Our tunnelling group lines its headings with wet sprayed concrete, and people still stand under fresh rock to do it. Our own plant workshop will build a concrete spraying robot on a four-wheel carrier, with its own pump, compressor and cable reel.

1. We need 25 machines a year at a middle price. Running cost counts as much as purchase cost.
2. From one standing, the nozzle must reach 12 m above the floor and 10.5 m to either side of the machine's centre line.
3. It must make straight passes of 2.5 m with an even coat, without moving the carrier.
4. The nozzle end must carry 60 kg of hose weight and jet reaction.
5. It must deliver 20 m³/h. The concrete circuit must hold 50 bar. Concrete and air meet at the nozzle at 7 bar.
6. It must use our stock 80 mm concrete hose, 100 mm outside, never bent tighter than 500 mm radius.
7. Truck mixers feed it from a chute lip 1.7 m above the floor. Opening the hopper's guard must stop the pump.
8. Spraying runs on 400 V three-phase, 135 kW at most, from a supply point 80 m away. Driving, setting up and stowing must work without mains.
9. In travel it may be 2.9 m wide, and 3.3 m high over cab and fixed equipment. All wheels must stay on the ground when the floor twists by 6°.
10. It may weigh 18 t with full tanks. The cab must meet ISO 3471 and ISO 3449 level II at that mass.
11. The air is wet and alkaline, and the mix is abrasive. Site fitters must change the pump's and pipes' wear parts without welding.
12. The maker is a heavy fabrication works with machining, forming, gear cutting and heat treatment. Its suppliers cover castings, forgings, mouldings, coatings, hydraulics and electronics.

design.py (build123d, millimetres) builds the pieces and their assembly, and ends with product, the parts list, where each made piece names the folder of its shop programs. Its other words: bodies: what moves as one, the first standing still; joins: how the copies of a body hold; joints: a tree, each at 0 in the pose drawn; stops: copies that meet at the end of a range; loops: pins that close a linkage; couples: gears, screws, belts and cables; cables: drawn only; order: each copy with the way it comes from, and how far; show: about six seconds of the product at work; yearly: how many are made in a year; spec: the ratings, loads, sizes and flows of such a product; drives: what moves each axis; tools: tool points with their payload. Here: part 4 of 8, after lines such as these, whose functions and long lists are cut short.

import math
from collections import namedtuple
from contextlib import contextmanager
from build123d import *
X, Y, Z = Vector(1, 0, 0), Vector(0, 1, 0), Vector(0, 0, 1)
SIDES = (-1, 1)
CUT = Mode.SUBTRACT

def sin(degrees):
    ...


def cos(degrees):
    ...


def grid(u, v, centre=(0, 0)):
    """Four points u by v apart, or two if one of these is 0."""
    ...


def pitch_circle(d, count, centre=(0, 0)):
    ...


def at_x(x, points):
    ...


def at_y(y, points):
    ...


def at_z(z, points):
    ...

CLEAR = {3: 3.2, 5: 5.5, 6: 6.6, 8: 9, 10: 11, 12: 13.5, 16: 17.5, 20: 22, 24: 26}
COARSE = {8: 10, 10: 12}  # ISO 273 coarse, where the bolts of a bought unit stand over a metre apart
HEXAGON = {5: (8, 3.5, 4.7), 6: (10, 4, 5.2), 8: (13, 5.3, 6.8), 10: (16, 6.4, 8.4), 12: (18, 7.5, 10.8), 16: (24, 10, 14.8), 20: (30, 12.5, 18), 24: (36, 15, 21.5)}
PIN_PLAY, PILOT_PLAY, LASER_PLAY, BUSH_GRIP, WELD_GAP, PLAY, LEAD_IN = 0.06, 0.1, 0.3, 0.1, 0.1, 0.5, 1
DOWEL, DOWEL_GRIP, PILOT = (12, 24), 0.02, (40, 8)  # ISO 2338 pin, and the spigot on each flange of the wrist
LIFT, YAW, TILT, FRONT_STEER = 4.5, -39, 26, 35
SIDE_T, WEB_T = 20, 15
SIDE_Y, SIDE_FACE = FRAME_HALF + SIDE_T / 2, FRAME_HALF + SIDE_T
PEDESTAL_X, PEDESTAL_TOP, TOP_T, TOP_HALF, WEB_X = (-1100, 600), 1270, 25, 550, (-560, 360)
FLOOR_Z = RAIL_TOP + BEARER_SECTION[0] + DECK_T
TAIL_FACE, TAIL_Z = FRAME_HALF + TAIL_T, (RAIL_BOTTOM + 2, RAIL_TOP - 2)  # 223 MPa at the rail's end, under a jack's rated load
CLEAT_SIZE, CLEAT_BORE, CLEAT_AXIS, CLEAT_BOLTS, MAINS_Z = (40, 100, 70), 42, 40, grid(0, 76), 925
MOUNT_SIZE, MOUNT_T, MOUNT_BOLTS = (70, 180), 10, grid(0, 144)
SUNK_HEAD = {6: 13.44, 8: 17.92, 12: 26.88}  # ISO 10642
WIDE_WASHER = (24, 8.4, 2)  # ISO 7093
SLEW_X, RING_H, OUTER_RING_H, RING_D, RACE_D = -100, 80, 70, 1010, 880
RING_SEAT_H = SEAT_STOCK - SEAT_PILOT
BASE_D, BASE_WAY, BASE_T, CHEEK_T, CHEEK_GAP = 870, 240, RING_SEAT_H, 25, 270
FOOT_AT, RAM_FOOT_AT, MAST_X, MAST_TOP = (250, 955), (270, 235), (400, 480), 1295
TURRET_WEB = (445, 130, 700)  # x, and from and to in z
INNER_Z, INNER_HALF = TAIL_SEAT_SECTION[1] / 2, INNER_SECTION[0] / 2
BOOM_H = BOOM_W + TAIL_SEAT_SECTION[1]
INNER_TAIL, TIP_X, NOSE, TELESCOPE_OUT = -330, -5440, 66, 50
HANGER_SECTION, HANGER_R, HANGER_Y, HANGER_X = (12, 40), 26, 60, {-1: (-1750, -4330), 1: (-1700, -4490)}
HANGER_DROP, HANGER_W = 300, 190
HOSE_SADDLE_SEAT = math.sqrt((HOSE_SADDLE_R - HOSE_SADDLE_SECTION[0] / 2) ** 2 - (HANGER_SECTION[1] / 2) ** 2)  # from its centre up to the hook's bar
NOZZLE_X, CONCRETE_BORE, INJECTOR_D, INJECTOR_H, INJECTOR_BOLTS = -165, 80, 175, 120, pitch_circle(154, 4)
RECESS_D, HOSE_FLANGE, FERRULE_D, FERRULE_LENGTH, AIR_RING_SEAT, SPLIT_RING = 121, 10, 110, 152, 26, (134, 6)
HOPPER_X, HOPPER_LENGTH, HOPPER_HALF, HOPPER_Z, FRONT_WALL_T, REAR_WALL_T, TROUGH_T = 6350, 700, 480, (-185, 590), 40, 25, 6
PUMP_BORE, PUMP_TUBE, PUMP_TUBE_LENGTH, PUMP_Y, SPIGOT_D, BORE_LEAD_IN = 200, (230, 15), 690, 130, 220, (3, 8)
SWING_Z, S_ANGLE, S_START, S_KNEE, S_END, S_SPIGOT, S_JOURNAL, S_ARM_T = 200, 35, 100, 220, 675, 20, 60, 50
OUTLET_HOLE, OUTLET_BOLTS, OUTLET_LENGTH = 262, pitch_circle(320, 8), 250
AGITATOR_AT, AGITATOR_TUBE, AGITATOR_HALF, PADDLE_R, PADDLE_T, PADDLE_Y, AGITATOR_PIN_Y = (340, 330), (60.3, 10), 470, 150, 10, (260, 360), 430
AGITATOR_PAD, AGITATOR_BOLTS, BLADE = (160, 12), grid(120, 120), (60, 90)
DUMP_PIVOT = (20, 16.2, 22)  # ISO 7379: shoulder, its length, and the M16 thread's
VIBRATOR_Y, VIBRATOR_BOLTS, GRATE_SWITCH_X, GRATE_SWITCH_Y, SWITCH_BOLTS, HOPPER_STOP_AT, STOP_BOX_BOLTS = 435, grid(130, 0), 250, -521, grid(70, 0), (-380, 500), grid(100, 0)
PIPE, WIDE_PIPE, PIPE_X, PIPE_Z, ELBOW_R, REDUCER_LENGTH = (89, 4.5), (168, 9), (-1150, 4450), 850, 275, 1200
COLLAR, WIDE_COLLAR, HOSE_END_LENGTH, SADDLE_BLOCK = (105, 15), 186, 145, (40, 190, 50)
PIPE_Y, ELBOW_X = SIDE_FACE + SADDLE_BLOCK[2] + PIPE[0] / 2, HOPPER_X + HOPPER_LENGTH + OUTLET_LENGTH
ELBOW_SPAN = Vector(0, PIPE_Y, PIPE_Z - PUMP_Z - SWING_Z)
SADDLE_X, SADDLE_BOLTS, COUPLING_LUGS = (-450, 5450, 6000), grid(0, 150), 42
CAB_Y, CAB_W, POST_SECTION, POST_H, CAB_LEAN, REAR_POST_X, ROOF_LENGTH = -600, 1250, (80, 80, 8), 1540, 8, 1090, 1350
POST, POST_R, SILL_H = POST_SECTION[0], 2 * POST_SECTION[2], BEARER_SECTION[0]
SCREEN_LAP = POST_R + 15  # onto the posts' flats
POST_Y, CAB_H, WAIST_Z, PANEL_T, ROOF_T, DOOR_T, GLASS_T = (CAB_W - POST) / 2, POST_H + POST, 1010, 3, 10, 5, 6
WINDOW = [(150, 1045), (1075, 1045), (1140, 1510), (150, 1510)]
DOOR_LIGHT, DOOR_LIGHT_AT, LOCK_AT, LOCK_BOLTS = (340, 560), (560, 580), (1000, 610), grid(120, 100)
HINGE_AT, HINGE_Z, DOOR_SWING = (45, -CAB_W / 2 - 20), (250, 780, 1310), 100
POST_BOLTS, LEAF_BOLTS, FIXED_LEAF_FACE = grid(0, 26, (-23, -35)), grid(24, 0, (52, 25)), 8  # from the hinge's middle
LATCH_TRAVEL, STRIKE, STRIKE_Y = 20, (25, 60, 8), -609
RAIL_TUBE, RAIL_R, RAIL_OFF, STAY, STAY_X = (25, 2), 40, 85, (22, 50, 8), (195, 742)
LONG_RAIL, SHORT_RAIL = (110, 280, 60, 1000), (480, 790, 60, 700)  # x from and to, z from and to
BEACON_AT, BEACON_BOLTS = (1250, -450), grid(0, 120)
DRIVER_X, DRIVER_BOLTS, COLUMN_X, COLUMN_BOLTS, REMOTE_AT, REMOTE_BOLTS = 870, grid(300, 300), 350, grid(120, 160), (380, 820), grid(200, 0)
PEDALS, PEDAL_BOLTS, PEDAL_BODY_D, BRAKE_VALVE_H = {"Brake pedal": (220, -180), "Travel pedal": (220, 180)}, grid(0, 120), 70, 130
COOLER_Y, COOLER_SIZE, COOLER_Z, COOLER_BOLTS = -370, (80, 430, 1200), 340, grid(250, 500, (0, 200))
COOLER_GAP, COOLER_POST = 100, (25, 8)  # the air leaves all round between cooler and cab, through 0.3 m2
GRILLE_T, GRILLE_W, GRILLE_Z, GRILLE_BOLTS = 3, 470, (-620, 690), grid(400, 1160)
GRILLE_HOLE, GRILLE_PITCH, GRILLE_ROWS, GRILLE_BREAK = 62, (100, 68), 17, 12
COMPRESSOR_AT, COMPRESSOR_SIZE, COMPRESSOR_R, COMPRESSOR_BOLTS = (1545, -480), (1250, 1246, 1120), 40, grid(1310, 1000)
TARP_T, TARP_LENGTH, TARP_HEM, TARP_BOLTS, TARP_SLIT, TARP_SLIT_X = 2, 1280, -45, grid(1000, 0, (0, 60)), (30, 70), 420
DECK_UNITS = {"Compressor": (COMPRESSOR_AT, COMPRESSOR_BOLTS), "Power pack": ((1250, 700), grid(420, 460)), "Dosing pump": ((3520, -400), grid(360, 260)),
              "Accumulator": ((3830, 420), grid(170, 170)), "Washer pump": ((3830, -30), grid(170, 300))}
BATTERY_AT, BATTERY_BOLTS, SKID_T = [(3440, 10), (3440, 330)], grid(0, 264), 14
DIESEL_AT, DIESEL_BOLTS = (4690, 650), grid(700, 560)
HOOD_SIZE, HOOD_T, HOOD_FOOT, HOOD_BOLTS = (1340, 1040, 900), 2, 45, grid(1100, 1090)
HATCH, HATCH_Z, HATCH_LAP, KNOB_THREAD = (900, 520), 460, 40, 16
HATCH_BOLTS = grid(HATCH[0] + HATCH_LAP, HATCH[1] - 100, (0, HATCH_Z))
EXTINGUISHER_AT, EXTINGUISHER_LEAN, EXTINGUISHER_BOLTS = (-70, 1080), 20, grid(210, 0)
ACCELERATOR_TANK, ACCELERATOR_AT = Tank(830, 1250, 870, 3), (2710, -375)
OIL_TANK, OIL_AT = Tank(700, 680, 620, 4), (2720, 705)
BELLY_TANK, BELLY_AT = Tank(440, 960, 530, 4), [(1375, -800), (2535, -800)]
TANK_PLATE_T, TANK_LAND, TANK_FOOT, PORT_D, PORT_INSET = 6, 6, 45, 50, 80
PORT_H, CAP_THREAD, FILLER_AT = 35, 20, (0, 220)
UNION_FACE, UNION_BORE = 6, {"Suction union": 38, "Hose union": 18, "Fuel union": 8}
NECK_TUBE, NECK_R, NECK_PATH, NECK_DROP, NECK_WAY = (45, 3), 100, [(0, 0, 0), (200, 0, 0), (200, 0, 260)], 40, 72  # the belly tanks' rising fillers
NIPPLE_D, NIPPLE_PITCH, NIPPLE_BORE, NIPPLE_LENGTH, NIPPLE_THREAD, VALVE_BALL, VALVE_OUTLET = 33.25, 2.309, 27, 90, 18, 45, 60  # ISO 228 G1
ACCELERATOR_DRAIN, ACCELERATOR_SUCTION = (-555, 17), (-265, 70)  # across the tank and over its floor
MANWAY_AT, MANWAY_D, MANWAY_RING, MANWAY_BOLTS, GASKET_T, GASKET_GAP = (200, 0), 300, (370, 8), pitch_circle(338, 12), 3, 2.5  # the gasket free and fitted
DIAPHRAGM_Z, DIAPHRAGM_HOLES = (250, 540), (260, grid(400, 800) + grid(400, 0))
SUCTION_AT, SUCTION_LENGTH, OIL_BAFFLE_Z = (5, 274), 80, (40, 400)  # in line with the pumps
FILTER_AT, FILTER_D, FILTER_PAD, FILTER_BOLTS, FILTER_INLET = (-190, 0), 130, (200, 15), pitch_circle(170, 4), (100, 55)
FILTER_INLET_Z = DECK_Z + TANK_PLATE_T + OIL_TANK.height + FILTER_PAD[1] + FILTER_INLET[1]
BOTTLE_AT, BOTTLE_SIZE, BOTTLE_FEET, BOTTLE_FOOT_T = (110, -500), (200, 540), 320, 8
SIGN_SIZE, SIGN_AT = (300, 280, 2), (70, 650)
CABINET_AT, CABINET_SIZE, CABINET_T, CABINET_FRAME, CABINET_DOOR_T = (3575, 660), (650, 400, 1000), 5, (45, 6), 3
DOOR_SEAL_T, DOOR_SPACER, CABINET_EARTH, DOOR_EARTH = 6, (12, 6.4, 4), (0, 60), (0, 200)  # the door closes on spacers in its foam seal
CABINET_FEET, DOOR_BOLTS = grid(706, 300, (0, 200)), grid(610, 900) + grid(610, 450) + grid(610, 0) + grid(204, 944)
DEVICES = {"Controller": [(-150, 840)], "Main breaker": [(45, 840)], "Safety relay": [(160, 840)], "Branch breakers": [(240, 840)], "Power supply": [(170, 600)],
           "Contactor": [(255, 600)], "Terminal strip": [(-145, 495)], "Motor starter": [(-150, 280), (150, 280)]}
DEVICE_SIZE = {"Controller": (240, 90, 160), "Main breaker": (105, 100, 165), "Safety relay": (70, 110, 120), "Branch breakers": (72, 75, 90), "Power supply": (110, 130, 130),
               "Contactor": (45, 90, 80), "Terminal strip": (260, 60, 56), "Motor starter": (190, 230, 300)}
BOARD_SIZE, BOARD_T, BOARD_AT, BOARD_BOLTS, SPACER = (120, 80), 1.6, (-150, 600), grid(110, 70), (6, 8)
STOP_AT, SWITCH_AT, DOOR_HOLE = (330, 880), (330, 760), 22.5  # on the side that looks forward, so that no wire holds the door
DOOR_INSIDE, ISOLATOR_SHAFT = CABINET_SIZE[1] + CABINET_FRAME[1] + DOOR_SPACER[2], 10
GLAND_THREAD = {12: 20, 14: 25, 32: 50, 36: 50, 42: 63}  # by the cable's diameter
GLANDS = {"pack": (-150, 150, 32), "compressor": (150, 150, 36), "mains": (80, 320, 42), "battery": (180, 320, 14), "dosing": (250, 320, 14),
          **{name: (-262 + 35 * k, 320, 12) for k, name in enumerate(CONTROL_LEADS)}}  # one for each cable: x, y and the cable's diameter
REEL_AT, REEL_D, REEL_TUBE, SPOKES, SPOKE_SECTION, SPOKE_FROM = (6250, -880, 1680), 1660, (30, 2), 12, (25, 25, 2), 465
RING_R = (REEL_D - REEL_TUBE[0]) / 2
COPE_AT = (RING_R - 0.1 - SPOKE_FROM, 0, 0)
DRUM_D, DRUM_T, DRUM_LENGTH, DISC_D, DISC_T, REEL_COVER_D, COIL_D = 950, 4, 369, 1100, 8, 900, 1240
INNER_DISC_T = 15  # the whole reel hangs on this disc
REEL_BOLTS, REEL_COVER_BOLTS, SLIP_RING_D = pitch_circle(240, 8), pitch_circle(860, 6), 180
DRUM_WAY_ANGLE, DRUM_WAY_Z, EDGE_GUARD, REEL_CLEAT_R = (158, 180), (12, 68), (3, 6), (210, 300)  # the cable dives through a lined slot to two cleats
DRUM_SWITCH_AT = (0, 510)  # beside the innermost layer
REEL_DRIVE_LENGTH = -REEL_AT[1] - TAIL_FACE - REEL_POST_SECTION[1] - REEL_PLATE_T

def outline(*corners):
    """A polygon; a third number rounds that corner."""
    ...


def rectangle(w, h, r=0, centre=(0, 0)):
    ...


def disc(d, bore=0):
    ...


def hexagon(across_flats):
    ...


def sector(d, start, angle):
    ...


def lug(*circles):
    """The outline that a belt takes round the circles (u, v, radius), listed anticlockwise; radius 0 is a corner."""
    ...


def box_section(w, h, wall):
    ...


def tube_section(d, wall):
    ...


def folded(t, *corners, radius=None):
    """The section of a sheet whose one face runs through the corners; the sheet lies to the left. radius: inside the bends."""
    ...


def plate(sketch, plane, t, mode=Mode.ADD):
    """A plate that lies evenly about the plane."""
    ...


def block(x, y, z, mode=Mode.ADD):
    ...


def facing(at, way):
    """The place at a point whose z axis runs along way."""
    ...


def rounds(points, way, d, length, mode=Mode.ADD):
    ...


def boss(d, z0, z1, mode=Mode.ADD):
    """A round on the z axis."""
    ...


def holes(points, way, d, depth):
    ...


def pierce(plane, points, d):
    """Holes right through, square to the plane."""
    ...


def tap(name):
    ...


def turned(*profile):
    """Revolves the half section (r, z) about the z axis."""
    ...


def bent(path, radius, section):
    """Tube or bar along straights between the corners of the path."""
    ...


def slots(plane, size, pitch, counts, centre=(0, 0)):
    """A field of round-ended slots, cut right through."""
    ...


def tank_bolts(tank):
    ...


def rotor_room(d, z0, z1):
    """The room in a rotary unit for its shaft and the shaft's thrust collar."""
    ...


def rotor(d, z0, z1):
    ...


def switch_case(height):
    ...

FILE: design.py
def make_outlet():
    seat, pipe, inside, pilot = SPIGOT_D / 2 + 0.3, WIDE_PIPE[0] / 2, S_END - HOPPER_LENGTH + 1.5, (OUTLET_HOLE - PILOT_PLAY) / 2
    collar, neck = WIDE_COLLAR / 2, OUTLET_LENGTH - COLLAR[1]
    with BuildPart() as p:
        turned((seat, -75), (pilot, -75), (pilot, 0), (180, 0), (180, 20), (115, 20), (pipe, OUTLET_LENGTH - 40), (pipe, neck), (collar, neck),
               (collar, OUTLET_LENGTH), (pipe - WIDE_PIPE[1], OUTLET_LENGTH), (pipe - WIDE_PIPE[1], OUTLET_LENGTH - 40), (PUMP_BORE / 2, 0), (PUMP_BORE / 2, inside), (seat, inside))
        pierce(Plane.XY, OUTLET_BOLTS, CLEAR[16])
    return p.part


def make_agitator_tube():
    with BuildPart() as p:
        plate(tube_section(*AGITATOR_TUBE), Plane.ZX, 2 * AGITATOR_HALF)
        pierce(Plane.XY, grid(0, 2 * AGITATOR_PIN_Y), CLEAR[12])
    return p.part


def make_paddle():
    with BuildPart() as p:
        plate(lug((0, 0, 48), (PADDLE_R - 20, -18, 10), (PADDLE_R - 20, 18, 10)), Plane.XZ, PADDLE_T)
        pierce(Plane.XZ, [(0, 0)], AGITATOR_TUBE[0] + WELD_GAP)
        plate(rectangle(BLADE[0], PADDLE_T + WELD_GAP, centre=(PADDLE_R - BLADE[0] / 2, 0)), Plane.XZ, PADDLE_T, CUT)
    return p.part


def make_paddle_blade():
    with BuildPart() as p:
        plate(rectangle(*BLADE, 8, (PADDLE_R - BLADE[0] / 2, 0)), Plane.XY, PADDLE_T)
    return p.part


def agitator_unit(length):
    extrude(rectangle(150, 150, 15), -15)
    boss(110, -length, 0)
    pierce(Plane.XY, AGITATOR_BOLTS, CLEAR[10])
    rotor_room(40, -55, 0)


def agitator_stub():
    pin = HOPPER_HALF + AGITATOR_PAD[1] - AGITATOR_PIN_Y
    rotor(39.8, -55, pin + 30)
    pierce(Plane.XZ, [(0, pin)], CLEAR[12])


def make_agitator_motor():
    with BuildPart() as p:
        agitator_unit(190)
    return p.part


def make_agitator_shaft():
    with BuildPart() as p:
        agitator_stub()
    return p.part


def make_agitator_bearing():
    with BuildPart() as p:
        agitator_unit(70)
    return p.part


def make_agitator_stub():
    with BuildPart() as p:
        agitator_stub()
    return p.part


def make_concrete_pipe():
    with BuildPart() as p:
        extrude(Plane.YZ * tube_section(*PIPE), PIPE_X[1] - PIPE_X[0])
    return p.part


def make_rear_pipe():
    with BuildPart() as p:
        extrude(Plane.YZ * tube_section(*PIPE), ELBOW_X - REDUCER_LENGTH - PIPE_X[1])
    return p.part


def make_elbow():
    leg, collar = ELBOW_SPAN.length / 2, disc(WIDE_COLLAR, WIDE_PIPE[0] - WIDE_PIPE[1])
    with BuildPart() as p:
        bent([(0, 0, 0), (leg, 0, 0), (leg, leg, 0)], ELBOW_R, tube_section(*WIDE_PIPE))
        extrude(Plane.YZ * collar, COLLAR[1])
        extrude(Plane((leg, leg, 0), z_dir=-Y) * collar, COLLAR[1])
    return p.part


def make_reducer():
    end = lambda pipe, collar: [(pipe[0] / 2 - pipe[1], 40), (pipe[0] / 2 - pipe[1], 0), (collar / 2, 0), (collar / 2, COLLAR[1]), (pipe[0] / 2, COLLAR[1]), (pipe[0] / 2, 40)]
    with BuildPart() as p:
        turned(*end(WIDE_PIPE, WIDE_COLLAR), *[(r, REDUCER_LENGTH - z) for r, z in end(PIPE, COLLAR[0])[::-1]])
    return p.part


def make_pipe_collar():
    with BuildPart() as p:
        extrude(disc(COLLAR[0], PIPE[0] + WELD_GAP), COLLAR[1])
    return p.part


def make_hose_end():
    r, collar, ferrule = CONCRETE_BORE / 2, COLLAR[0] / 2, FERRULE_D / 2
    with BuildPart() as p:
        turned((r, 0), (collar, 0), (collar, COLLAR[1]), (PIPE[0] / 2, COLLAR[1]), (PIPE[0] / 2, 45), (ferrule, 45), (ferrule, HOSE_END_LENGTH), (r, HOSE_END_LENGTH))
    return p.part


def coupling_bolts(collar):
    return grid(0, collar + 43)


def coupling_half(pipe, collar):
    """Its groove takes two collars, which carry the line's end thrust."""
    plate(disc(collar + 22), Plane.YZ, 56)
    extrude(rectangle(36, coupling_bolts(collar)[-1][1] * 2 + 24, 8), COUPLING_LUGS / 2)
    split(bisect_by=Plane.XY.offset(1), keep=Keep.TOP)
    pierce(Plane.YZ, [(0, 0)], pipe + 2 * PLAY)
    plate(disc(collar), Plane.YZ, 2 * COLLAR[1] + PLAY, CUT)
    pierce(Plane.XY, coupling_bolts(collar), CLEAR[10])


def make_coupling_half():
    with BuildPart() as p:
        coupling_half(PIPE[0], COLLAR[0])
    return p.part


def make_wide_coupling_half():
    with BuildPart() as p:
        coupling_half(WIDE_PIPE[0], WIDE_COLLAR)
    return p.part


def saddle_block(t):
    extrude(Plane.XZ * rectangle(*SADDLE_BLOCK[:2]), t)
    pierce(Plane.XZ, SADDLE_BOLTS, CLEAR[10])


def make_saddle_block():
    with BuildPart() as p:
        saddle_block(SADDLE_BLOCK[2])
    return p.part


def make_tail_saddle_block():
    with BuildPart() as p:
        saddle_block(SADDLE_BLOCK[2] + SIDE_FACE - TAIL_FACE)
    return p.part


def make_pipe_saddle():
    r = PIPE[0] / 2
    with BuildPart() as p:
        plate(lug((r, 0, r + 8), (0.5, r + 8, 0), (0.5, -r - 8, 0)), Plane.YZ, 40)
        block((-20, 20), (0, 8), (-95, 95))
        plate(lug((r, 0, r), (-1, r, 0), (-1, -r, 0)), Plane.YZ, 40, CUT)
        pierce(Plane.XZ, SADDLE_BOLTS, CLEAR[10])
    return p.part


# ---------------------------------------------------------------- cab


def lean(z):
    """How far the rear posts lie back at height z."""
    return z * sin(CAB_LEAN) / cos(CAB_LEAN)


def make_front_post():
    with BuildPart() as p:
        extrude(box_section(*POST_SECTION), POST_H)
        holes(at_y(-POST / 2, [(HINGE_AT[0] - POST / 2 + u, z + v) for z in HINGE_Z for u, v in POST_BOLTS]), Y, 5, POST_SECTION[2])
    return p.part


def make_rear_post():
    length, level = POST_H / cos(CAB_LEAN), (-sin(CAB_LEAN), 0, cos(CAB_LEAN))
    with BuildPart() as p:
        extrude(Plane.XY.offset(-20) * box_section(*POST_SECTION), length + 40)
        split(bisect_by=Plane((0, 0, SILL_H / cos(CAB_LEAN)), z_dir=level), keep=Keep.TOP)
        split(bisect_by=Plane((0, 0, length), z_dir=level), keep=Keep.BOTTOM)
    return p.part


def make_roof_rail():
    with BuildPart() as p:
        extrude(Plane.YZ * box_section(*POST_SECTION), ROOF_LENGTH)
    return p.part


def make_cross_rail():
    with BuildPart() as p:
        plate(box_section(*POST_SECTION), Plane.ZX, CAB_W - 2 * POST)
    return p.part


def cab_panel(bottom):
    plate(rectangle(2 * POST_Y, WAIST_Z - bottom, 5, (0, (WAIST_Z + bottom) / 2)), Plane.YZ, PANEL_T)


def make_front_panel():
    with BuildPart() as p:
        cab_panel(10)
        pierce(Plane.YZ, [(COOLER_Y + u, COOLER_Z + v) for u, v in COOLER_BOLTS], CLEAR[8])
        pierce(Plane.YZ, [(REMOTE_AT[0] + u, REMOTE_AT[1]) for u, _ in REMOTE_BOLTS], CLEAR[6])
    return p.part


def make_rear_panel():
    with BuildPart() as p:
        cab_panel(SILL_H + 5)
    return p.part


def cab_side(front, t):
    top = POST_H + 20
    plate(outline((front, 10, 15), (REAR_POST_X, 10, 15), (REAR_POST_X + lean(top), top, 15), (front, top, 15)), Plane.XZ, t)
    plate(outline(*[(*corner, 30) for corner in WINDOW]), Plane.XZ, t, CUT)


def make_cab_wall():
    with BuildPart() as p:
        cab_side(POST / 2, PANEL_T)
    return p.part


def make_door():
    with BuildPart() as p:
        cab_side(HINGE_AT[0] + 15, DOOR_T)
        plate(rectangle(*DOOR_LIGHT, 60, DOOR_LIGHT_AT), Plane.XZ, DOOR_T, CUT)
        pierce(Plane.XZ, [(LOCK_AT[0] + u, LOCK_AT[1] + v) for u, v in LOCK_BOLTS], CLEAR[6])
        pierce(Plane.XZ, [(HINGE_AT[0] + u, z + v) for z in HINGE_Z for u, v in LEAF_BOLTS], 5)
        pierce(Plane.XZ, [LOCK_AT], 20)  # for the handle's spindle
    return p.part


def make_roof():
    with BuildPart() as p:
        extrude(rectangle(ROOF_LENGTH - 20, CAB_W - 20, 20, (ROOF_LENGTH / 2, 0)), ROOF_T)
        pierce(Plane.XY, [(BEACON_AT[0], BEACON_AT[1] + v) for _, v in BEACON_BOLTS], 6)
    return p.part


def handrail_path(x0, x1, z0, z1):
    return [(0, 0, 0), (0, -RAIL_OFF, 0), (0, -RAIL_OFF, z1 - z0), (x1 - x0, -RAIL_OFF, z1 - z0), (x1 - x0, -RAIL_OFF, 0), (x1 - x0, 0, 0)]


def make_long_handrail():
    with BuildPart() as p:
        bent(handrail_path(*LONG_RAIL), RAIL_R, tube_section(*RAIL_TUBE))
    return p.part


def make_short_handrail():
    with BuildPart() as p:
        bent(handrail_path(*SHORT_RAIL), RAIL_R, tube_section(*RAIL_TUBE))
    return p.part


def make_rail_stay():
    tip, foot, t = STAY
    with BuildPart() as p:
        plate(outline((0, -foot / 2), (0, foot / 2), (-RAIL_OFF, tip / 2), (-RAIL_OFF, -tip / 2)), Plane.YZ, t)
        pierce(Plane.YZ, [(-RAIL_OFF, 0)], RAIL_TUBE[0] + WELD_GAP)
    return p.part


def make_fixed_leaf():
    with BuildPart() as p:
        boss(26, -60, -8)
        boss(10, -8, 60)
        boss(16, 50, 60)
        extrude(Plane.XY.offset(-8) * sector(26, 0, 130), 8)
        block((-32, 0), (FIXED_LEAF_FACE, -CAB_W / 2 - HINGE_AT[1]), (-60, -10))
        pierce(Plane.XZ, POST_BOLTS, CLEAR[5])
    return p.part


def make_door_leaf():
    with BuildPart() as p:
        boss(26, 0.2, 49.8)
        extrude(Plane.XY.offset(-7.8) * sector(26, 230, 130), 8)
        block((8, 76), (0, -CAB_W / 2 - HINGE_AT[1] - DOOR_T - 1), (2, 48))
        boss(10.2, -8, 50, CUT)
        pierce(Plane.XZ, LEAF_BOLTS, CLEAR[5])
    return p.part


def make_door_lock():
    with BuildPart() as p:
        plate(rectangle(190, 170, 15), Plane.XZ.offset(15), 30)
        block((-60, 60), (-31, -22), (-20, 20), CUT)
        tap("Door lock")
    return p.part


def make_latch_case():
    with BuildPart() as p:
        plate(rectangle(160, 130, 10), Plane.XZ.offset(-2), 4)
        block((-45, 85), (0, 42), (-25, 25))
        block((26 - LATCH_TRAVEL, 85), (21.4, 35.6), (-12.1, 12.1), CUT)
        block((44 - LATCH_TRAVEL, 56), (30, 42), (-6.1, 6.1), CUT)
        pierce(Plane.XZ, LOCK_BOLTS, CLEAR[6])
    return p.part


def make_latch_bolt():
    with BuildPart() as p:
        extrude(Plane.XY.offset(-12) * outline((28, 21.5), (121, 21.5), (121, 23), (108, 35.5), (28, 35.5)), 24)
        block((44, 56), (30, 62), (-6, 6))  # opens it from inside
    return p.part


def make_strike():
    with BuildPart() as p:
        plate(outline((0, -STRIKE[1] / 2), (0, STRIKE[1] / 2), (-STRIKE[0], STRIKE[1] / 2, 8), (-STRIKE[0], -STRIKE[1] / 2, 8)), Plane.XZ, STRIKE[2])
    return p.part


def make_screen():
    with BuildPart() as p:
        plate(rectangle(CAB_W - 2 * POST + 2 * SCREEN_LAP, POST_H - WAIST_Z + POST_R, 20), Plane.YZ, GLASS_T)
    return p.part


def make_side_pane():
    laps = [(-20, -20), (18, -20), (22, 20), (-20, 20)]
    with BuildPart() as p:
        plate(outline(*[(x + u, z + v, 40) for (x, z), (u, v) in zip(WINDOW, laps)]), Plane.XZ, GLASS_T)
    return p.part


def make_door_pane():
    with BuildPart() as p:
        plate(rectangle(DOOR_LIGHT[0] + 40, DOOR_LIGHT[1] + 40, 75), Plane.XZ, GLASS_T)
    return p.part


def make_driver_seat():
    with BuildPart() as p:
        extrude(rectangle(350, 350, 20), 10)
        extrude(rectangle(240, 240, 30), 380)
        plate(outline((-260, 380, 30), (190, 380, 30), (290, 1150, 40), (200, 1160, 40), (110, 500, 60), (-260, 510, 50)), Plane.XZ, 480)
        pierce(Plane.XY, DRIVER_BOLTS, CLEAR[10])
    return p.part


def make_steering_column():
    wheel = Pos(90, 0, 1060) * Rot(0, 25, 0)
    with BuildPart() as p:
        extrude(rectangle(160, 200, 15), 10)
        block((-40, 40), (-55, 55), (0, 800))
        plate(outline((-110, 760, 15), (50, 760, 15), (20, 950, 15), (-110, 1000, 15)), Plane.XZ, 420)  # instrument panel
        rounds([(30, 150, 860)], X, 40, 35)  # stop button
        block((-135, -105), (150, 190), (900, 1100))
        plate(rectangle(260, 160, 12, (170, 1160)), Plane.YZ.offset(-130), 45)  # display
        with Locations(wheel):
            Cylinder(190, 26)
            Cylinder(164, 26, mode=CUT)
            Box(30, 345, 14)
            Cylinder(25, 260, align=(Align.CENTER, Align.CENTER, Align.MAX))
        pierce(Plane.XY, [(u, v) for u, v in COLUMN_BOLTS], CLEAR[10])
    return p.part


def pedal(depth):
    """The treadle over the floor, and its valve or sensor under it."""
    extrude(rectangle(170, 145, 15), 8)
    boss(PEDAL_BODY_D, -depth, 30)
    boss(24, 0, 48)
    plate(lug((70, 16, 12), (-130, 115, 6)), Plane.XZ, 85)  # 25 degrees
    pierce(Plane.XY, PEDAL_BOLTS, CLEAR[8])


def make_brake_pedal():
    with BuildPart() as p:
        pedal(BRAKE_VALVE_H)
    return p.part


def make_travel_pedal():
    with BuildPart() as p:
        pedal(50)
    return p.part


def make_remote_control():
    with BuildPart() as p:
        extrude(Plane.YZ * rectangle(300, 140, 20), 170)
        rounds([(90, y, 70) for y in (-95, 95)], Z, 24, 80)  # boom and nozzle sticks
        rounds([(50, 0, 70)], Z, 40, 25)  # stop button
        rounds(at_z(70, grid(0, 190, (90, 0))), Z, 56, 18)  # the sticks' gaiters
        rounds([(x, y, 70) for x in (105, 140) for y in range(-45, 46, 30)], Z, 20, 5)  # keys
        tap("Remote control")
    return p.part


def make_oil_cooler():
    depth, w, h = COOLER_SIZE
    with BuildPart() as p:
        block((-depth, 0), (-w / 2, w / 2), (-h / 2, h / 2))
        block((-depth, 8 - depth), (25 - w / 2, w / 2 - 25), (40 - h / 2, h / 2 - 40), CUT)
        tap("Oil cooler")
    return p.part


def make_cooler_post():
    with BuildPart() as p:
        extrude(Plane.YZ * tube_section(*COOLER_POST), COOLER_GAP)
    return p.part


def make_grille_cap():
    with BuildPart() as p:
        extrude(rectangle(COOLER_SIZE[0] + 20, GRILLE_W + 30, 8), GRILLE_T)
    return p.part


def make_grille():
    w, depth, (across, up) = GRILLE_W / 2, COOLER_SIZE[0] - 5, GRILLE_PITCH
    spots = [((k - 1.5 + row % 2 / 2) * across, (row - GRILLE_ROWS // 2) * up) for row in range(GRILLE_ROWS) if row != GRILLE_BREAK for k in range(4 - row % 2)]
    with BuildPart() as p:
        extrude(Plane.XY.offset(GRILLE_Z[0]) * folded(GRILLE_T, (depth, -w), (0, -w), (0, w), (depth, w)), GRILLE_Z[1] - GRILLE_Z[0])
        with BuildSketch(Plane.YZ):
            with Locations(*spots):
                RegularPolygon(GRILLE_HOLE / 2, 6, major_radius=False)
        extrude(amount=-GRILLE_T, mode=CUT)
        pierce(Plane.YZ, GRILLE_BOLTS, COARSE[8])
        plate(rectangle(2 * (depth - 12), 60, 25, (depth, FILTER_INLET_Z - FLOOR_Z - COOLER_Z)), Plane.XZ.offset(-w), 4 * GRILLE_T, CUT)  # hose way
    return p.part


def make_lamp():
    with BuildPart() as p:
        extrude(rectangle(40, 170, 8), 6)
        block((-12, 12), (-20, 20), (0, 30))
        plate(rectangle(112, 100, 18, (0, 75)), Plane.YZ, 60)
        pierce(Plane.XY, MOUNT_BOLTS, CLEAR[8])
    return p.part


def make_lamp_lens():
    with BuildPart() as p:
        plate(rectangle(104, 92, 15, (0, 75)), Plane.YZ.offset(-34), 8)
    return p.part


def make_beacon():
    with BuildPart() as p:
        extrude(rectangle(50, 145, 12), 6)
        turned((0, 0), (45, 0), (45, 50), (42, 150, 30), (0, 150))
        pierce(Plane.XY, BEACON_BOLTS, CLEAR[6])
    return p.part


# ---------------------------------------------------------------- tanks, covers and deck equipment


def tank_shell(tank):
    w = tank.width / 2
    plate(folded(tank.wall, (w, 0), (w, tank.height), (-w, tank.height), (-w, 0), radius=2 * tank.wall), Plane.YZ, tank.length)


def port_at(tank):
    return (tank.width / 2 - 2 * PORT_INSET, (tank.height + TANK_LAND) / 2 - PORT_INSET)


def blank_end(tank):
    plate(rectangle(tank.width + 2 * TANK_LAND, tank.height + TANK_LAND, 4), Plane.YZ, tank.wall)


def tank_end(tank):
    blank_end(tank)
    pierce(Plane.YZ, [port_at(tank)], PORT_D)


def tank_base(tank):
    extrude(rectangle(tank.length + 30, tank.width + 2 * TANK_FOOT, 10), TANK_PLATE_T)
    pierce(Plane.XY, tank_bolts(tank), CLEAR[10])


def make_accelerator_tank_shell():
    with BuildPart() as p:
        tank_shell(ACCELERATOR_TANK)
        pierce(Plane.XY, [MANWAY_AT], MANWAY_D)
        pierce(Plane.XY, [FILLER_AT], PORT_D)
    return p.part


def make_accelerator_tank_front():
    with BuildPart() as p:
        blank_end(ACCELERATOR_TANK)
    return p.part


def make_accelerator_tank_end():
    with BuildPart() as p:
        blank_end(ACCELERATOR_TANK)
        pierce(Plane.YZ, [(y, z - (ACCELERATOR_TANK.height + TANK_LAND) / 2) for y, z in (ACCELERATOR_DRAIN, ACCELERATOR_SUCTION)], NIPPLE_BORE)
    return p.part


def make_tank_nipple():
    with BuildPart() as p:
        extrude(disc(NIPPLE_D, NIPPLE_BORE), NIPPLE_LENGTH)
    return p.part

def make_ball_valve():
    with BuildPart() as p:
        extrude(hexagon(41), NIPPLE_THREAD + 4)
        turned((0, NIPPLE_THREAD + 4), (27, NIPPLE_THREAD + 4), (27, 70, 10), (7, 70), (7, 82), (0, 82))
        rounds([(0, 0, VALVE_BALL)], X, 32, VALVE_OUTLET)
        extrude(Plane.XY.offset(82) * rectangle(76, 16, 6), 12)  # handle
        boss(NIPPLE_D, 0, NIPPLE_THREAD, CUT)
        boss(NIPPLE_BORE, 0, VALVE_BALL + 15, CUT)
        holes([(0, 0, VALVE_BALL)], X, 22, VALVE_OUTLET)
    return p.part


def make_manway_ring():
    with BuildPart() as p:
        extrude(disc(MANWAY_RING[0], MANWAY_D), MANWAY_RING[1])
        pierce(Plane.XY, MANWAY_BOLTS, 6)
    return p.part


def make_manway_gasket():
    with BuildPart() as p:
        extrude(disc(MANWAY_RING[0], MANWAY_D), GASKET_T)
        pierce(Plane.XY, MANWAY_BOLTS, CLEAR[6])
    return p.part


def make_manway_lid():
    """It lies over a hole in each diaphragm, so that the washer's lance reaches the floor."""
    with BuildPart() as p:
        extrude(disc(MANWAY_RING[0]), ACCELERATOR_TANK.wall)
        pierce(Plane.XY, MANWAY_BOLTS, CLEAR[6])
    return p.part


def make_accelerator_tank_base():
    with BuildPart() as p:
        tank_base(ACCELERATOR_TANK)
    return p.part


def make_tank_diaphragm():
    """Ties the four walls together and damps the slosh."""
    length, width, _, wall = ACCELERATOR_TANK
    with BuildPart() as p:
        extrude(rectangle(length, width - 2 * wall, 40), wall)
        pierce(Plane.XY, DIAPHRAGM_HOLES[1], DIAPHRAGM_HOLES[0])
    return p.part


def make_oil_tank_shell():
    with BuildPart() as p:
        tank_shell(OIL_TANK)
        pierce(Plane.XY, [FILTER_AT], FILTER_D + 1)
        pierce(Plane.XY, [FILLER_AT], PORT_D)
    return p.part


def make_oil_tank_end():
    with BuildPart() as p:
        tank_end(OIL_TANK)
    return p.part


def make_oil_tank_front():
    with BuildPart() as p:
        tank_end(OIL_TANK)
        pierce(Plane.YZ, [(-SUCTION_AT[0], (OIL_TANK.height + TANK_LAND) / 2 - SUCTION_AT[1])], PIPE[0] + WELD_GAP)
    return p.part


def make_suction_stub():
    with BuildPart() as p:
        extrude(Plane.YZ * tube_section(*PIPE), SUCTION_LENGTH)
    return p.part


def make_oil_baffle():
    with BuildPart() as p:
        plate(rectangle(OIL_TANK.width - 2 * OIL_TANK.wall, OIL_BAFFLE_Z[1] - OIL_BAFFLE_Z[0], 5, (0, sum(OIL_BAFFLE_Z) / 2)), Plane.YZ, OIL_TANK.wall)
    return p.part


def make_filter_pad():
    with BuildPart() as p:
        extrude(disc(FILTER_PAD[0], FILTER_D + 1), FILTER_PAD[1])
        pierce(Plane.XY, FILTER_BOLTS, 10)
    return p.part


def make_return_filter():
    """Its dip tube ends well under the oil's level."""
    r, flange = FILTER_D / 2, FILTER_PAD[0] / 2
    with BuildPart() as p:
        turned((0, 110), (r, 110, 15), (r, 12), (flange, 12), (flange, 0), (r, 0), (r, -300, 20), (28, -300), (28, -500), (25, -500), (25, -300), (0, -300))
        rounds([(0, 0, FILTER_INLET[1])], Y, 64, FILTER_INLET[0])
        pierce(Plane.XY, FILTER_BOLTS, CLEAR[10])
    return p.part


def make_oil_tank_base():
    with BuildPart() as p:
        tank_base(OIL_TANK)
    return p.part


def make_belly_tank_shell():
    with BuildPart() as p:
        tank_shell(BELLY_TANK)
        holes([(0, BELLY_TANK.width / 2, NECK_DROP)], -Y, PORT_D, BELLY_TANK.wall)
        pierce(Plane.XY, [(0, 0)], PORT_D)  # drain
    return p.part


def make_belly_tank_end():
    with BuildPart() as p:
        tank_end(BELLY_TANK)
    return p.part


def make_belly_tank_face():
    with BuildPart() as p:
        blank_end(BELLY_TANK)
    return p.part


def make_filler_neck():
    with BuildPart() as p:
        bent(NECK_PATH, NECK_R, tube_section(*NECK_TUBE))
    return p.part


def make_belly_tank_base():
    with BuildPart() as p:
        tank_base(BELLY_TANK)
    return p.part


def make_tank_port():
    with BuildPart() as p:
        turned((PORT_D / 2 - 6, 0), (PORT_D / 2 + 10, 0), (PORT_D / 2 + 10, 10), (PORT_D / 2, 10), (PORT_D / 2, PORT_H), (PORT_D / 2 - 6, PORT_H))
    return p.part


def cap(h):
    turned((PORT_D / 2, 0), (PORT_D / 2 + 6, 0), (PORT_D / 2 + 6, h, 3), (0, h), (0, CAP_THREAD), (PORT_D / 2, CAP_THREAD))


def union(name):
    extrude(hexagon(60), CAP_THREAD + UNION_FACE)
    boss(PORT_D, 0, CAP_THREAD, CUT)
    pierce(Plane.XY, [(0, 0)], UNION_BORE[name])


def make_suction_union():
    with BuildPart() as p:
        union("Suction union")
    return p.part


def make_hose_union():
    with BuildPart() as p:
        union("Hose union")
    return p.part


def make_fuel_union():
    with BuildPart() as p:
        union("Fuel union")
    return p.part


def make_filler_cap():
    with BuildPart() as p:
        cap(CAP_THREAD + 12)
    return p.part


def make_drain_cap():
    with BuildPart() as p:
        cap(CAP_THREAD + 6)
    return p.part


def make_fire_bottle():
    d, length = BOTTLE_SIZE
    with BuildPart() as p:
        revolve(Plane.XZ * outline((-length / 2, 125), (length / 2, 125), (length / 2, 125 + d / 2, 60), (-length / 2, 125 + d / 2, 60)), Axis((0, 0, 125), X))
        for s in SIDES:
            extrude(rectangle(40, 170, 8, (s * BOTTLE_FEET / 2, 0)), BOTTLE_FOOT_T)
            block((s * BOTTLE_FEET / 2 - 15, s * BOTTLE_FEET / 2 + 15), (-45, 45), (0, 50))
            rounds([(s * BOTTLE_FEET / 2 - 12, 0, 125)], X, d + 4, 24)  # strap
            holes(at_z(0, [(s * BOTTLE_FEET / 2, v) for _, v in MOUNT_BOLTS]), Z, CLEAR[8], BOTTLE_FOOT_T)
    return p.part


def make_sign_plate():
    with BuildPart() as p:
        plate(rectangle(*SIGN_SIZE[:2], 15), Plane.XZ, SIGN_SIZE[2])
    return p.part


def make_extinguisher():
    with BuildPart() as p:
        revolve(Plane.XZ * outline((-85, -270), (-10, -270, 20), (-10, 190, 60), (-65, 200), (-65, 260), (-85, 260)), Axis((-85, 0, 0), Z))
        block((-110, -60), (-12, 70), (255, 280))  # lever
        rounds([(-85, 0, 70)], Z, 156, 30)  # strap
        bent([(-85, 0, 230), (-85, -105, 230), (-85, -105, 60)], 50, disc(20))  # hose
        block((-20, 0), (-30, 30), (-200, 150))
        plate(rectangle(240, 50, 8), Plane.YZ.offset(-3), 6)
        pierce(Plane.YZ, EXTINGUISHER_BOLTS, CLEAR[8])
    return p.part


def skid(pattern, hole=CLEAR[10]):
    """A foot plate round the bolts of a deck unit."""
    extrude(rectangle(2 * pattern[-1][0] + 50, 2 * pattern[-1][1] + 50, 10), SKID_T)
    pierce(Plane.XY, pattern, hole)


def make_compressor():
    length, w, h = COMPRESSOR_SIZE
    with BuildPart() as p:
        skid(COMPRESSOR_BOLTS, COARSE[10])
        plate(outline((-w / 2, 0), (w / 2, 0), (w / 2, h, COMPRESSOR_R), (-w / 2, h, COMPRESSOR_R)), Plane.YZ, length)
        block((-length / 2 - 10, 0), (-560, -350), (490, 680))  # control panel
        block((-length / 2 - 10, -length / 2 - 7), (-535, -375), (580, 660), CUT)  # its display
        rounds([(-length / 2 - 10, y, 535) for y in (-515, -455, -395)], -X, 30, 4)  # and keys
        for y, width in ((-455, 270), (130, 860)):  # door seams
            plate(rectangle(width, h - 140, 15, (y, h / 2)) - rectangle(width - 10, h - 150, 10, (y, h / 2)), Plane.YZ.offset(-length / 2), 10, CUT)
        for k in range(7):
            block((-length / 2, 15 - length / 2), (-250, 500), (130 + 70 * k, 165 + 70 * k), CUT)  # intake louvres
        tap("Compressor")
    return p.part


def make_tarpaulin():
    _, w, h = COMPRESSOR_SIZE
    with BuildPart() as p:
        plate(folded(TARP_T, (-w / 2, TARP_HEM), (-w / 2, h), (w / 2, h), (w / 2, 15), radius=COMPRESSOR_R), Plane.YZ, TARP_LENGTH)
        pierce(Plane.XZ, TARP_BOLTS, CLEAR[10])
        for s in SIDES:
            plate(rectangle(TARP_SLIT[0], 2 * TARP_SLIT[1], 10, (s * TARP_SLIT_X, TARP_HEM)), Plane.XZ.offset(w / 2), 4 * TARP_T, CUT)
    return p.part


def make_tarpaulin_front():
    w, h, r = COMPRESSOR_SIZE[1] / 2 + TARP_T, COMPRESSOR_SIZE[2] + TARP_T, COMPRESSOR_R + TARP_T
    with BuildPart() as p:
        plate(outline((-w, 20), (70 - w, 20), (160 - w, 280, 40), (160 - w, 730, 20), (45 - w, 740, 20), (45 - w, 880, 20), (290, 880, 20), (290, 690, 20), (w, 620), (w, h, r), (-w, h, r)), Plane.YZ, TARP_T)
    return p.part


def make_power_pack():
    with BuildPart() as p:
        skid(DECK_UNITS["Power pack"][1])
        block((-170, 170), (-150, 150), (0, 120))
        revolve(Plane.XZ * outline((-400, 280), (-400, 510, 40), (330, 510), (330, 555), (360, 555), (520, 400), (520, 390), (740, 390, 15), (740, 370), (930, 370, 15), (930, 280)), Axis((0, 0, 280), X))
        block((-100, 120), (-110, 110), (480, 620))  # terminal box
    return p.part


def make_dosing_pump():
    with BuildPart() as p:
        skid(DECK_UNITS["Dosing pump"][1])
        block((-120, 120), (-60, 60), (0, 100))
        rounds([(0, -75, 230)], Y, 330, 150)
        rounds([(0, 75, 230)], Y, 150, 120)
        rounds([(0, 0, z) for z in (120, 340)], -X, 50, 220)  # hose ends, with the flowmeter
    return p.part


def make_accumulator():
    with BuildPart() as p:
        skid(DECK_UNITS["Accumulator"][1])
        turned((0, 0), (50, 0), (50, 60), (90, 100, 40), (90, 560, 80), (0, 560))
    return p.part


def make_washer_pump():
    with BuildPart() as p:
        skid(DECK_UNITS["Washer pump"][1])
        block((-60, 60), (-110, 30), (0, 190))
        rounds([(0, 30, 110)], Y, 110, 140)
    return p.part


def make_battery():
    with BuildPart() as p:
        extrude(rectangle(300, 294, 10), SKID_T)
        extrude(rectangle(510, 220, 10), 215)
        rounds(at_z(215, grid(0, 140, (210, 0))), Z, 18, 20)
        pierce(Plane.XY, BATTERY_BOLTS, CLEAR[10])
    return p.part


def make_battery_fuse():
    with BuildPart() as p:
        extrude(rectangle(70, 50, 6), 35)
        boss(18, 0, 20, CUT)
    return p.part


def make_diesel():
    with BuildPart() as p:
        skid(DIESEL_BOLTS)
        plate(outline((-170, 0), (170, 0), (250, 250, 30), (190, 560), (130, 740, 30), (-130, 740, 30), (-190, 560), (-250, 250, 30)), Plane.YZ, 640)
        rounds([(-320, 0, 280)], -X, 440, 90)  # flywheel housing
        rounds([(-410, 0, 280)], -X, 210, 200)  # hydrostatic pump
        rounds([(320, 0, 450)], X, 520, 140)  # fan cowl
        block((460, 590), (-380, 380), (90, 820))  # radiator
        rounds([(-250, 240, 640)], X, 200, 480)  # silencer
    return p.part


def make_hood():
    length, w, h = HOOD_SIZE[0], HOOD_SIZE[1] / 2, HOOD_SIZE[2]
    with BuildPart() as p:
        plate(folded(HOOD_T, (-w - HOOD_FOOT, 0), (-w, 0), (-w, h), (w, h), (w, 0), (w + HOOD_FOOT, 0), radius=4), Plane.YZ, length)
        pierce(Plane.XY, HOOD_BOLTS, CLEAR[8])
        plate(rectangle(*HATCH, 40, (0, HATCH_Z)), Plane.XZ.offset(-w), 4 * HOOD_T, CUT)
        holes(at_y(w, HATCH_BOLTS), Y, CLEAR[8], HOOD_T)
    return p.part


def make_hood_hatch():
    """Lifts off for oil, coolant and filters."""
    with BuildPart() as p:
        plate(rectangle(HATCH[0] + 2 * HATCH_LAP, HATCH[1] + 2 * HATCH_LAP, 30, (0, HATCH_Z)), Plane.XZ, HOOD_T)
        pierce(Plane.XZ, HATCH_BOLTS, CLEAR[8])
    return p.part


def make_weld_nut():
    with BuildPart() as p:
        extrude(hexagon(13), 6.5)
        extrude(rectangle(25, 50, 8), 2)
        pierce(Plane.XY, [(0, 0)], 8)
    return p.part


def make_hand_knob():
    with BuildPart() as p:
        turned((0, -KNOB_THREAD), (4, -KNOB_THREAD), (4, 0), (9, 0), (9, 12), (20, 14), (20, 26, 4), (0, 26))
        holes(at_z(0, pitch_circle(46, 6)), Z, 13, 26)
    return p.part


def make_hood_end():
    _, w, h = HOOD_SIZE
    with BuildPart() as p:
        plate(rectangle(w + 2 * HOOD_T, h - 2, 6, (0, h / 2 + 3)), Plane.YZ, HOOD_T)
        slots(Plane.YZ, (360, 30), (420, 60), (2, 11), (0, h / 2))
    return p.part


# ---------------------------------------------------------------- switch cabinet


def device_bolts(name):
    return grid(0, DEVICE_SIZE[name][2] + 20)


def make_cabinet_shell():
    w, depth, h = CABINET_SIZE[0] / 2, *CABINET_SIZE[1:]
    with BuildPart() as p:
        extrude(folded(CABINET_T, (-w, depth), (-w, 0), (w, 0), (w, depth)), h)
        pierce(Plane.XZ, [(x + u, z + v) for name, spots in DEVICES.items() for x, z in spots for u, v in device_bolts(name)], 5)
        pierce(Plane.XZ, [(BOARD_AT[0] + u, BOARD_AT[1] + v) for u, v in BOARD_BOLTS], 3)
        pierce(Plane.XZ, [CABINET_EARTH], CLEAR[8])
        holes(at_x(-w, [STOP_AT, SWITCH_AT]), X, DOOR_HOLE, CABINET_T)
    return p.part


def make_cabinet_base():
    with BuildPart() as p:
        extrude(rectangle(CABINET_SIZE[0] + 96, CABINET_SIZE[1] + 24, 10, (0, CABINET_SIZE[1] / 2 + 2)), TANK_PLATE_T)
        pierce(Plane.XY, CABINET_FEET, CLEAR[10])
        for x, y, d in GLANDS.values():
            pierce(Plane.XY, [(x, y)], GLAND_THREAD[d] + PLAY)
    return p.part


def make_cabinet_top():
    with BuildPart() as p:
        extrude(rectangle(CABINET_SIZE[0] + 20, CABINET_SIZE[1] + 40, 10, (0, CABINET_SIZE[1] / 2 + 10)), CABINET_T)
    return p.part


def make_cabinet_frame():
    (w, _, h), (rim, t) = CABINET_SIZE, CABINET_FRAME
    with BuildPart() as p:
        plate(rectangle(w + 10, h), Plane.XZ, t)
        plate(rectangle(w - 2 * rim, h - 2 * rim, 20), Plane.XZ, t, CUT)
        pierce(Plane.XZ, DOOR_BOLTS, 6)
    return p.part


def make_cabinet_door():
    w, _, h = CABINET_SIZE
    with BuildPart() as p:
        plate(rectangle(w, h - 20, 10), Plane.XZ, CABINET_DOOR_T)
        pierce(Plane.XZ, DOOR_BOLTS, CLEAR[6])
        pierce(Plane.XZ, [(x, z - h / 2) for x, z in DEVICES["Main breaker"]], DOOR_HOLE)
        pierce(Plane.XZ, [(DOOR_EARTH[0], DOOR_EARTH[1] - h / 2)], CLEAR[8])
    return p.part


def make_door_seal():
    (w, _, h), rim = CABINET_SIZE, CABINET_FRAME[0]
    with BuildPart() as p:
        plate(rectangle(w, h - 20, 10), Plane.XZ, DOOR_SEAL_T)
        plate(rectangle(w - 2 * rim, h - 2 * rim, 20), Plane.XZ, DOOR_SEAL_T, CUT)
        pierce(Plane.XZ, DOOR_BOLTS, DOOR_SPACER[0] + PLAY)
    return p.part


def make_door_spacer():
    with BuildPart() as p:
        extrude(disc(*DOOR_SPACER[:2]), DOOR_SPACER[2])
    return p.part


def device(name):
    w, depth, h = DEVICE_SIZE[name]
    block((-w / 2, w / 2), (0, depth), (-h / 2, h / 2))
    block((-15, 15), (0, 5), (-h / 2 - 18, h / 2 + 18))
    for s in SIDES:
        block((-w / 2, w / 2), (depth - 30, depth), (s * h / 2, s * max(h / 2 - 25, 15)), CUT)  # terminal rows
    pierce(Plane.XZ, device_bolts(name), CLEAR[5])


def make_controller():
    with BuildPart() as p:
        device("Controller")
    return p.part


def make_main_breaker():
    with BuildPart() as p:
        device("Main breaker")
        extrude(Plane.XZ * rectangle(ISOLATOR_SHAFT, ISOLATOR_SHAFT), DOOR_INSIDE + 5, dir=Y)  # to the handle on the door
    return p.part


def make_isolator_handle():
    with BuildPart() as p:
        boss(22, -20, 0)
        extrude(rectangle(76, 76, 8), 20)
        block((-10, 10), (-25, 70), (20, 50))
        pierce(Plane.YZ, [(50, 36)], 9)  # for a padlock
        plate(rectangle(ISOLATOR_SHAFT + 0.2, ISOLATOR_SHAFT + 0.2), Plane.XY.offset(-5), 30, CUT)
    return p.part


def make_contactor():
    with BuildPart() as p:
        device("Contactor")
    return p.part


def make_terminal_strip():
    with BuildPart() as p:
        device("Terminal strip")
    return p.part


def make_branch_breakers():
    with BuildPart() as p:
        device("Branch breakers")
    return p.part


def make_safety_relay():
    with BuildPart() as p:
        device("Safety relay")
    return p.part


def make_power_supply():
    with BuildPart() as p:
        device("Power supply")
    return p.part


def make_motor_starter():
    with BuildPart() as p:
        device("Motor starter")
    return p.part


def make_output_board():
    with BuildPart() as p:
        extrude(rectangle(*BOARD_SIZE), BOARD_T)
        pierce(Plane.XY, BOARD_BOLTS, CLEAR[3])
    return p.part


def make_board_spacer():
    with BuildPart() as p:
        extrude(disc(SPACER[0], CLEAR[3]), SPACER[1])
    return p.part


def make_stop_button():
    with BuildPart() as p:
        turned((0, -45), (11, -45), (11, 0), (15, 0), (15, 15), (20, 18), (20, 30, 6), (0, 30))
    return p.part


def make_main_switch():
    with BuildPart() as p:
        boss(22, -60, 0)
        extrude(rectangle(66, 66, 6), 10)
        block((-8, 8), (-30, 30), (10, 35))
    return p.part


def make_panel_nut():
    with BuildPart() as p:
        extrude(hexagon(28), 6)
        boss(22, 0, 6, CUT)
    return p.part


def make_gland_nut(d):
    with BuildPart() as p:
        extrude(hexagon(round(1.2 * d)), 6)
        boss(d, 0, 6, CUT)
    return p.part


def make_cable_gland(cable_d):
    """Tightened on its cable."""
    d = GLAND_THREAD[cable_d]
    with BuildPart() as p:
        boss(d, -14, 0)
        extrude(hexagon(round(1.2 * d)), 22)
        pierce(Plane.XY, [(0, 0)], cable_d + 0.2)
    return p.part


# ---------------------------------------------------------------- cable reel


def make_reel_drive():
    with BuildPart() as p:
        extrude(rectangle(320, 320, 25), 25)
        boss(260, 0, REEL_DRIVE_LENGTH - 31)
        rounds([(0, -100, 110)], -Y, 110, 190)  # orbital motor
        rotor_room(120, 50, REEL_DRIVE_LENGTH)
        tap("Reel drive")
    return p.part


def make_reel_shaft():
    with BuildPart() as p:
        rotor(120, 50, REEL_DRIVE_LENGTH)
        boss(290, REEL_DRIVE_LENGTH - 30, REEL_DRIVE_LENGTH)
        boss(SLIP_RING_D, REEL_DRIVE_LENGTH, REEL_DRIVE_LENGTH + 240)
        tap("Reel shaft")
    return p.part


def make_inner_reel_disc():
    with BuildPart() as p:
        extrude(disc(DISC_D, SLIP_RING_D + 1), INNER_DISC_T)
        pierce(Plane.XY, REEL_BOLTS, CLEAR[12])
        pierce(Plane.XY, [(u, DRUM_SWITCH_AT[1]) for u, _ in SWITCH_BOLTS], 6)
        pierce(Plane.XY, [(u - radius, v) for radius in REEL_CLEAT_R for u, v in CLEAT_BOLTS], 8)
    return p.part


def make_drum_switch():
    with BuildPart() as p:
        switch_case(22)
    return p.part


def make_outer_reel_disc():
    with BuildPart() as p:
        extrude(disc(DISC_D, REEL_COVER_D - 90), DISC_T)
        pierce(Plane.XY, REEL_COVER_BOLTS, 8)
    return p.part


def drum_way(inner, outer, wider=0, mode=CUT):
    """The cable's slot between two radii, so much wider all round."""
    (start, end), (low, high), more = DRUM_WAY_ANGLE, DRUM_WAY_Z, math.degrees(2 * wider / DRUM_D)
    section = rectangle(outer - inner, high - low + 2 * wider, centre=((inner + outer) / 2, (low + high) / 2))
    revolve(Plane.XZ.rotated((0, 0, start - more)) * section, Axis.Z, end - start + 2 * more, mode=mode)


def make_reel_drum():
    with BuildPart() as p:
        extrude(tube_section(DRUM_D, DRUM_T), DRUM_LENGTH)
        drum_way(DRUM_D / 2 - 2 * DRUM_T, DRUM_D / 2 + DRUM_T)
    return p.part


def make_edge_guard():
    (t, lap), outer, inner = EDGE_GUARD, DRUM_D / 2, DRUM_D / 2 - DRUM_T
    with BuildPart() as p:
        drum_way(inner - t, inner, lap, Mode.ADD)
        drum_way(inner, outer, 0, Mode.ADD)
        drum_way(outer, outer + t, lap, Mode.ADD)
        drum_way(inner - 2 * t, outer + 2 * t, -t)
    return p.part


def make_reel_cover():
    with BuildPart() as p:
        extrude(disc(REEL_COVER_D), HOOD_T)
        pierce(Plane.XY, REEL_COVER_BOLTS, CLEAR[8])
    return p.part


def make_reel_spoke():
    with BuildPart() as p:
        extrude(Plane.YZ * box_section(*SPOKE_SECTION), COPE_AT[0] - 9)
        pierce(Plane.XZ, [COPE_AT[:2]], REEL_TUBE[0])  # coped to the ring
    return p.part


def make_reel_ring():
    with BuildPart() as p:
        revolve(Plane.XZ * Pos(RING_R, 0) * tube_section(*REEL_TUBE), Axis.Z)
    return p.part


def make_cable_coil():
    turns = 8
    step = (DRUM_LENGTH - 2) / turns
    crests = [point for k in range(turns) for point in ((COIL_D / 2 - 14, 1 + k * step), (COIL_D / 2, 1 + (k + 0.3) * step), (COIL_D / 2, 1 + (k + 0.7) * step))]
    with BuildPart() as p:
        turned((DRUM_D / 2, 1), *crests, (COIL_D / 2 - 14, DRUM_LENGTH - 1), (DRUM_D / 2, DRUM_LENGTH - 1))
        drum_way(DRUM_D / 2 - DRUM_T, DRUM_D / 2 + 50, EDGE_GUARD[1] + 1)  # where the first turn leaves it
    return p.part


# ---------------------------------------------------------------- fasteners


def make_bolt(d, length):
    flats, head, _ = HEXAGON[d]
    with BuildPart() as p:
        extrude(hexagon(flats), head)
        boss(d, -length, 0)
    return p.part


def make_nut(d):
    flats, _, height = HEXAGON[d]
    with BuildPart() as p:
        extrude(hexagon(flats), height)
        boss(d, 0, height, CUT)
    return p.part


def make_sunk_screw(d, length):
    rim = SUNK_HEAD[d] / 2
    with BuildPart() as p:
        turned((0, 0), (rim, 0), (d / 2, d / 2 - rim), (d / 2, -length), (0, -length))
        extrude(hexagon(0.6 * d), -0.4 * d, mode=CUT)
    return p.part


def make_shoulder_screw():
    d, shoulder, length = DUMP_PIVOT
    with BuildPart() as p:
        boss(16, -length, 0)
        boss(d, 0, shoulder)
        boss(30, shoulder, shoulder + 14)
        extrude(Plane.XY.offset(shoulder + 14) * hexagon(10), -8, mode=CUT)
    return p.part


def make_wide_washer():
    with BuildPart() as p:
        extrude(disc(*WIDE_WASHER[:2]), WIDE_WASHER[2])
    return p.part


def make_dowel():
    (d, length), edge = DOWEL, 1.2
    with BuildPart() as p:
        turned((0, 0), (d / 2 - edge, 0), (d / 2, edge), (d / 2, length - edge), (d / 2 - edge, length), (0, length))
    return p.part


def make_grease_nipple():
    with BuildPart() as p:
        boss(8, -8, 0)
        extrude(hexagon(10), 4)
        turned((0, 4), (2.5, 4), (2.5, 9), (3.2, 11), (2, 14), (0, 14))
    return p.part


def make_set_screw():
    with BuildPart() as p:
        boss(8, -25, 0)
        extrude(hexagon(4), -5, mode=CUT)
    return p.part


def make_board_screw():
    with BuildPart() as p:
        boss(5.5, 0, 3)
        boss(3, -14, 0)
        extrude(Plane.XY.offset(3) * hexagon(2.5), -2, mode=CUT)
    return p.part


# ---------------------------------------------------------------- where each link lies

WORLD = Location()
RING = Pos(SLEW_X, 0, PEDESTAL_TOP + TOP_T + RING_SEAT_H)
TURRET = RING * Pos(0, 0, RING_H + BASE_T)
TURRET_SENSOR = TURRET * facing((TURRET_WEB[0] + WEB_T / 2, 0, sum(TURRET_WEB[1:]) / 2), X)
BOOM = TURRET * Pos(FOOT_AT[0], 0, FOOT_AT[1]) * Rot(0, LIFT, 0)
HOSE_SADDLE = BOOM * Pos(HANGER_X[1][1], HANGER_Y + HANGER_W / 2, (HANGER_SECTION[0] - BOOM_H) / 2 - HANGER_DROP - HOSE_SADDLE_SEAT)
INNER = BOOM * Pos(TIP_X, 0, INNER_Z)
